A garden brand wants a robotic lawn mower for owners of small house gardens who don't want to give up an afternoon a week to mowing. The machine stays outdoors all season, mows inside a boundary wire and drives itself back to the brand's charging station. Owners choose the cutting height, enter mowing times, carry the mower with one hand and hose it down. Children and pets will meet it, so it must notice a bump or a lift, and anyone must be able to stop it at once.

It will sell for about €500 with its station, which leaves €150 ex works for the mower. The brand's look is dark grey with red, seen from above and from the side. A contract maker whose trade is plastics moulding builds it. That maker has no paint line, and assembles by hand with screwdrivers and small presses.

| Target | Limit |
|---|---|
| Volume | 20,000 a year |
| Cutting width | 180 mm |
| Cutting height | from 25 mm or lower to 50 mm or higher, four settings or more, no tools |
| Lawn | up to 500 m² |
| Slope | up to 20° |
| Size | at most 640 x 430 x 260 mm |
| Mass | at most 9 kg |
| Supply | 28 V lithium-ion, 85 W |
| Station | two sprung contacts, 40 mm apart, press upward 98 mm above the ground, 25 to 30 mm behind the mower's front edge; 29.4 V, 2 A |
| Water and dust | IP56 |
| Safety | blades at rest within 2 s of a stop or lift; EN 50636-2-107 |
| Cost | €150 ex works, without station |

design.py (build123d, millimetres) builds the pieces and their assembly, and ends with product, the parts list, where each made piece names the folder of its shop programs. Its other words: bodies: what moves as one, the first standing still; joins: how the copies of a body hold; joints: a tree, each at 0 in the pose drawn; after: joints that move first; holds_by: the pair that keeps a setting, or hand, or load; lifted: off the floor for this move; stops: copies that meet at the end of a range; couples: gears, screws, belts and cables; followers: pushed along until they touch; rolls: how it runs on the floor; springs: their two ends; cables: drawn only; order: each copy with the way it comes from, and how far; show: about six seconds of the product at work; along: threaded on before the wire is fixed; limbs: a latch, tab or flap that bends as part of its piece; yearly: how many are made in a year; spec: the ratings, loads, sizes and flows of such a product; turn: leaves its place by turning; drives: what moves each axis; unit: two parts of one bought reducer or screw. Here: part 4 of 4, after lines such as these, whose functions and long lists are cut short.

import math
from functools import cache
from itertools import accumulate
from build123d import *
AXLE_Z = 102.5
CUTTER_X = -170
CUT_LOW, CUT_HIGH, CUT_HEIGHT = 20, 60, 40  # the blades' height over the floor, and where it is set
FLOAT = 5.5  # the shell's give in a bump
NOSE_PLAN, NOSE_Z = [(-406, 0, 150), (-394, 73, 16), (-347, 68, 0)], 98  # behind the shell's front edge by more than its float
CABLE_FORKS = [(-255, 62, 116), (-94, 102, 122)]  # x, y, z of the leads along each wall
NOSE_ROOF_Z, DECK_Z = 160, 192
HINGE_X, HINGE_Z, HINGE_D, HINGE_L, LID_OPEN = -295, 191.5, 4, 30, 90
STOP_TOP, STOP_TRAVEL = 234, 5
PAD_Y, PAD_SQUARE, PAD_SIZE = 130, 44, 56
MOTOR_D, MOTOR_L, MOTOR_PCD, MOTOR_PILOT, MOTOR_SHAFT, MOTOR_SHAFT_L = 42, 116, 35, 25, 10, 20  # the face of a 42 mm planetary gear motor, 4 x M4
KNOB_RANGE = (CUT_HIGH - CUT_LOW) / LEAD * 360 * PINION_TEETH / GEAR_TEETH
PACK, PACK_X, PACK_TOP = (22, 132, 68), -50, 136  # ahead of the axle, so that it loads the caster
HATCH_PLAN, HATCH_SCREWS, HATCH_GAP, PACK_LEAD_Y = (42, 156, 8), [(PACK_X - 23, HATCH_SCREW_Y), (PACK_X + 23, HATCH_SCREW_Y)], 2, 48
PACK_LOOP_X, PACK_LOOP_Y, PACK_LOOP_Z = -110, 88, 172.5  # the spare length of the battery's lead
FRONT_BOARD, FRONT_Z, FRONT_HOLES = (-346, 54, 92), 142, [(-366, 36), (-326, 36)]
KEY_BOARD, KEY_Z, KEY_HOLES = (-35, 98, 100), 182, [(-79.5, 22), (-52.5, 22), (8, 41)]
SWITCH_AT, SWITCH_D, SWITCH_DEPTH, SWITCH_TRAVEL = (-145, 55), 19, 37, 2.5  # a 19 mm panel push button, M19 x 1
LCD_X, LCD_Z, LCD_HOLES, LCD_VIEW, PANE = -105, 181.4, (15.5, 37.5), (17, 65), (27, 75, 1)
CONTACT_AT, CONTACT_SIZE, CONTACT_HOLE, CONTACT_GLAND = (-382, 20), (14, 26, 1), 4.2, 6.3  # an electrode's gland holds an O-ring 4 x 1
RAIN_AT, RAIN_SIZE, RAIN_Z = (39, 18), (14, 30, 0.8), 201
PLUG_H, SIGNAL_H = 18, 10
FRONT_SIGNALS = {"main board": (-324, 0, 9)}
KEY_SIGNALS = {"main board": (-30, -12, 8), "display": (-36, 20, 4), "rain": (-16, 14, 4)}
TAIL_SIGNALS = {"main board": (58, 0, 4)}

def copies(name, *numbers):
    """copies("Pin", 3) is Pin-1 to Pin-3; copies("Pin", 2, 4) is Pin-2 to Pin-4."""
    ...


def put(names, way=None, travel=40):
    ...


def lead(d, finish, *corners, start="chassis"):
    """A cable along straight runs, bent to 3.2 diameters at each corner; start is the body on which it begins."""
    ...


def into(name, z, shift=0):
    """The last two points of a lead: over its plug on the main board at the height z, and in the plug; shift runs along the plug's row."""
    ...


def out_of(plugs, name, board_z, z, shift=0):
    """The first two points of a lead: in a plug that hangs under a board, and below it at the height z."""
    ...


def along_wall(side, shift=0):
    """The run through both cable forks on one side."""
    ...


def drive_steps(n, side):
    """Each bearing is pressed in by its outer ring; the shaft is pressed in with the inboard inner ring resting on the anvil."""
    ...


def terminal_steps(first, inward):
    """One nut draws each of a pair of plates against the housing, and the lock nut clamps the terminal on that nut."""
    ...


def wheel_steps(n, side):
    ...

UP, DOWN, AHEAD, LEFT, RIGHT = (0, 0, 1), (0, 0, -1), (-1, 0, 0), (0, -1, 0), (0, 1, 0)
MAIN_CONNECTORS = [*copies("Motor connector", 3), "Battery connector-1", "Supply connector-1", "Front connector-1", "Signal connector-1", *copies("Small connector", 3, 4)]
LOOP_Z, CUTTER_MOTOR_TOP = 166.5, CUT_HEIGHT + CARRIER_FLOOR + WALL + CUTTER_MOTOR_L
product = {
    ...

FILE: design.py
    # Rails: pack 25.2 V (29.4 V full), 8.5 A at most, by two 5 A poles each way, through a 10 A blade fuse and a power transistor whose gate the main switch works;
    # 5 V 1 A from the step-down converter; 12 V 30 mA and 3.3 V 0.2 A from the regulators; a coin cell keeps the clock.
    # Charge: 29.4 V 2 A from the two nose contacts, by the red and black wires, through a shunt, a transistor, a diode and the fuse into the pack.
    # The transistor is off unless the controller holds it on: from 0 to 45 C at the pack's thermistor, and until the current has fallen to 0.1 A.
    # Two diodes feed the step-down converter from the pack or from the nose contacts, so the controller wakes on the station and charges a pack that has cut itself off.
    # Wheel motors (0.9 A): a DRV8313 each, with a shunt; its comparator cuts each pulse at 1.6 A. The controller reads the current, and takes a rise for an obstacle that the shell has missed.
    # Cutter motor (2.4 A, 3.1 A peak): a DRV8312 with a shunt, limited to 5 A, and braked with 2.4 A. Three phases and five Hall leads in one cable each; the Hall lines have pull-ups and filters.
    # Front board (two wire pickups, and three-axis Hall sensors for the caster's drop and the shell's nose): 3.3 V and four signals in the eight-core cable along the left wall.
    # Both plugs of that cable have nine poles, the last one empty, so that neither enters an eight-pole header of the key board's 5 V lead.
    # Tail board (a three-axis Hall sensor for a push or lift of the shell's tail): 3.3 V and the same bus. Key board (keys, display, rain electrodes, two stop channels): 5 V and six signals.
    # The controller pulls the same lines on lift, tilt or loss of the wire, and holds them until the start key is pressed.
    # Slack: the cutter's cable hangs in a loop for the carrier's travel; the battery's lets its plug out through the hatch; those to the cover let it lift 70 mm.
    "cables": [
        *[lead(5, "black rubber", (0, side * (PAD_Y - MOTOR_L), z), (0, -3 * side, z), (48, -3 * side, z), (48, side * 100, z), (48, side * 100, LOOP_Z), *into(name, LOOP_Z))
          for name, side, z in (("left motor", -1, AXLE_Z + 7), ("right motor", 1, AXLE_Z - 6))],
        lead(5, "black rubber", (CUTTER_X, 0, CUTTER_MOTOR_TOP), (CUTTER_X, 0, 170), (-124, 0, 170), (-124, 0, 112), (-91, 0, 112), (-91, 0, LOOP_Z), *into("cutter", LOOP_Z), start="carrier"),
        lead(5, "red rubber", (PACK_X, PACK_LEAD_Y, PACK_TOP + PLUG_H),
             *((x, y, PACK_LOOP_Z) for x, y in ((PACK_X, PACK_LEAD_Y), (PACK_LOOP_X, PACK_LEAD_Y + 6), (PACK_LOOP_X, PACK_LOOP_Y), (45, PACK_LOOP_Y))), *into("battery", PACK_LOOP_Z)),
        *[lead(2, "red rubber", (SWITCH_AT[0], y, DECK_Z - SWITCH_DEPTH), (SWITCH_AT[0], y, 135), (-110, y, 135), (-110, y, z), (-70, y + 26, z), (-10, y + 26, z), *into("main switch", z, shift))
          for y, z, shift in ((SWITCH_AT[1] - 4.75, 151, -3.75), (SWITCH_AT[1], 153.5, 3.75))],
        *[lead(2, colour, (CONTACT_AT[0] + 13, y, NOSE_Z + 9.6), (-365.5, y, NOSE_Z + 9.6), (-358, y, 111.5), (-318, y, 111.5), *along_wall(1, 1.2 * side), (-40, 94 + 1.5 * side, 159 - side), (20 + 1.5 * side, 70 + 1.5 * side, 159 - side), *into("charger", 159 - side, 1.5 * side))
          for colour, side, y in (("black rubber", -1, -CONTACT_AT[1]), ("red rubber", 1, CONTACT_AT[1]))],
        lead(4, "grey rubber", *out_of(FRONT_SIGNALS, "main board", FRONT_Z, CABLE_FORKS[0][2]), *along_wall(-1), (-62, -96, 158), *into("front board", 158)),
        lead(4, "grey rubber", *out_of(KEY_SIGNALS, "main board", KEY_Z, 155), (45, -12, 155), (45, -50, 155), *into("key board", 155)),
        lead(4, "grey rubber", *out_of(TAIL_SIGNALS, "main board", KEY_Z, 155), (88, -16, 155), (88, -55, 155), *into("tail board", 155)),
        lead(2.5, "grey rubber", *out_of(KEY_SIGNALS, "display", KEY_Z, 160), (-68, 20, 160), (-82, 20, LCD_Z - 5), (LCD_X + 13.5, 20, LCD_Z - 5)),
        *[lead(1.2, "white rubber", *out_of(KEY_SIGNALS, "rain", KEY_Z, 164 + side, 3.75 * side), (RAIN_AT[0], 0.8 * side, 164 + side), (RAIN_AT[0], 0.8 * side, RAIN_Z - 7.8), (RAIN_AT[0], side * (RAIN_AT[1] - 13), RAIN_Z - 7.8)) for side in (-1, 1)],
    ],
    "order": [
        put("Chassis tub-1"), put(copies("Guide rod", 2), UP),
        *[step for n in (1, 2) for step in ({"group": f"contact {n}", "steps": [put(f"Charging contact-{n}"), put(f"Contact stud-{n}", DOWN), put(f"Stud O-ring-{n}", UP)]}, put(f"@contact {n}", DOWN))],
        put(copies("Contact washer", 2), UP, 70), *terminal_steps(1, UP),
        *drive_steps(1, -1), *drive_steps(2, 1),
        {"group": "bellows", "steps": [put("Cutter bellows-1"), put("Bellows ring-1", UP)]},
        {"group": "cutter unit", "steps": [
            put("Motor carrier-1"), put("Motor O-ring-1", UP, 85), put(["Cutter motor-1", "Cutter rotor-1"], UP, 115), put("@bellows", DOWN, 80), put("Cutter cover-1", DOWN), put(copies("Cutter motor screw", 3), DOWN),
            put(["Lead nut-1", "Lead screw-1"], UP, 60), put(copies("Lug screw", 2), UP), put(copies("Lug nut", 2), DOWN), put("Height pinion-1", UP)]},
        put("@cutter unit", UP, 150), put(copies("Ring screw", 4), UP, 90),
        {"group": "ball", "steps": [put("Caster half-1"), put("Caster half-2", RIGHT), put("Axle bush-1", LEFT, 70)]},
        {"group": "swivel", "steps": [
            put("Caster mount-1"), put(["Swivel outer ring-1", "Swivel inner ring-1"], DOWN), put(["Swivel outer ring-2", "Swivel inner ring-2"], UP), put("Swivel sleeve-1", DOWN)]},
        {"group": "caster", "steps": [
            put("Caster fork-1"), put("Caster stem-1", UP), put("Caster spring-1", UP, 50), put("@ball", DOWN, 70), put("Axle nut-1", RIGHT), put("Caster axle-1", LEFT, 80),
            put("@swivel", UP, 45), put("Stem clip-1", AHEAD), put("Lift magnet-1", UP)]},
        put("@caster", DOWN, 80), put(copies("Mount screw", 2), DOWN, 100),
        {"group": "main board", "steps": [put("Main board-1"), put(MAIN_CONNECTORS, UP)]},
        {"group": "front board", "steps": [put("Front board-1"), put("Front connector-2", DOWN)]},
        put("@main board", UP), put("@front board", UP), put(copies("Board screw", 8), UP),
        {"group": "key board", "steps": [put("Key board-1"), put(["Signal connector-2", *copies("Small connector", 2)], DOWN)]},
        {"group": "tail board", "steps": [put("Tail board-1"), put("Small connector-5", DOWN)]},
        {"group": "button", "steps": [put("Stop button-1"), put(copies("Stop magnet", 2), DOWN)]},
        {"group": "lid", "steps": [put("Lid-1"), put("Catch magnet-2", DOWN)]},
        {"group": "cover", "steps": [
            put("Chassis cover-1"), put("Chassis seal-1", DOWN), put(["Display pane-1", "Vent membrane-1", "Catch magnet-1"], UP), put("Display-1", DOWN, 60), put(copies("Display screw", 4), DOWN, 60),
            put(copies("Rain electrode", 2), UP), put(copies("Contact O-ring", 2), UP), put(copies("Contact screw", 2), UP), *terminal_steps(3, DOWN),
            put("Keypad-1", DOWN, 60), put("@key board", DOWN, 60), put("@tail board", DOWN, 60), put(copies("Key board screw", 8), DOWN, 60), put(["Main switch-1", "Switch button-1"], UP, 50), put("Switch nut-1", DOWN, 60),
            put(["Detent plunger-1", "Detent ball-1"], DOWN, 60), put("Height gear-1", DOWN, 75), put("Stem O-ring-1", UP), put("Height knob-1", UP), put("Knob screw-1", UP),
            put(copies("Stop spring", 2), UP), put("@button", UP), put(copies("Keeper washer", 2), UP, 45), put(copies("Keeper screw", 2), UP, 50),
            put("Hinge O-ring-1", LEFT, 20), put("Hinge O-ring-2", RIGHT, 20), put("@lid", UP), put("Hinge pin-1", LEFT, 60)]},
        # Knob and carrier are both set to the middle height on a gauge; a tooth of the pinion is 0.6 mm of it.
        put("@cover", UP, 70), put(copies("Cover screw", 14), UP),
        put("Battery-1", DOWN, 100), {"group": "hatch", "steps": [put("Battery hatch-1"), put(["Hatch seal-1", "Battery pad-1"], UP)]}, put("@hatch", DOWN), put(copies("Hatch screw", 4), DOWN),
        put(["Left guard-1", "Right guard-1"], DOWN, 80), put(copies("Guard screw", 6), DOWN), put("Front guard-1", DOWN, 70), put(copies("Front guard screw", 4), DOWN),
        {"group": "disc", "steps": [put("Blade disc-1"), put(copies("Pivot insert", 3), UP), put(copies("Blade", 3), DOWN), put(copies("Blade screw", 3), DOWN)]},
        put("Disc adapter-1", DOWN), put("@disc", DOWN), put("Disc washer-1", DOWN), put("Spring washer-1", DOWN), put("Disc nut-1", DOWN),
        *wheel_steps(1, -1), *wheel_steps(2, 1), put(copies("Shell post", 4), UP), put(copies("Post plug", 4), DOWN, 20),
        {"group": "shell", "steps": [put("Shell-1"), put("Top trim-1", UP), put(copies("Trim screw", 10), DOWN), put([*copies("Ball stud", 4), *copies("Bump magnet", 2)], DOWN)]},
        put("@shell", UP, 180),
    ],
    "show": [
        {"move": {"lid": LID_OPEN}, "seconds": 0.8}, {"move": {"knob": -KNOB_RANGE / 4}, "seconds": 0.7}, {"move": {"main switch": SWITCH_TRAVEL}, "seconds": 0.2}, {"move": {"lid": 0}, "seconds": 0.7},
        {"move": {"roll": 600, "cutter": 2160}, "seconds": 2.2, "steady": True}, {"move": {"float.slide": FLOAT, "cutter": 2400}, "seconds": 0.3},
        {"move": {"roll": 450, "float.slide": 0, "swivel": 180, "cutter": 3240}, "seconds": 1}, {"move": {"stop": STOP_TRAVEL}, "seconds": 0.3}, {"move": {"stop": 0}, "seconds": 0.3},
    ],
    "spec": {"grams": 8000, "size": [570, 380, 230], "volts": 28, "watts": 85, "ip": 56,
             "work": [{"drive": "knob", "by": "finger", "out": "height", "travel": CUT_HIGH - CUT_LOW, "newtons": 35}],  # the cutter's weight, the bellows' force and the guide's friction
             "loads": [{"joint": name, "newton_metres": 5.9} for name in ("left wheel", "right wheel")]},
}
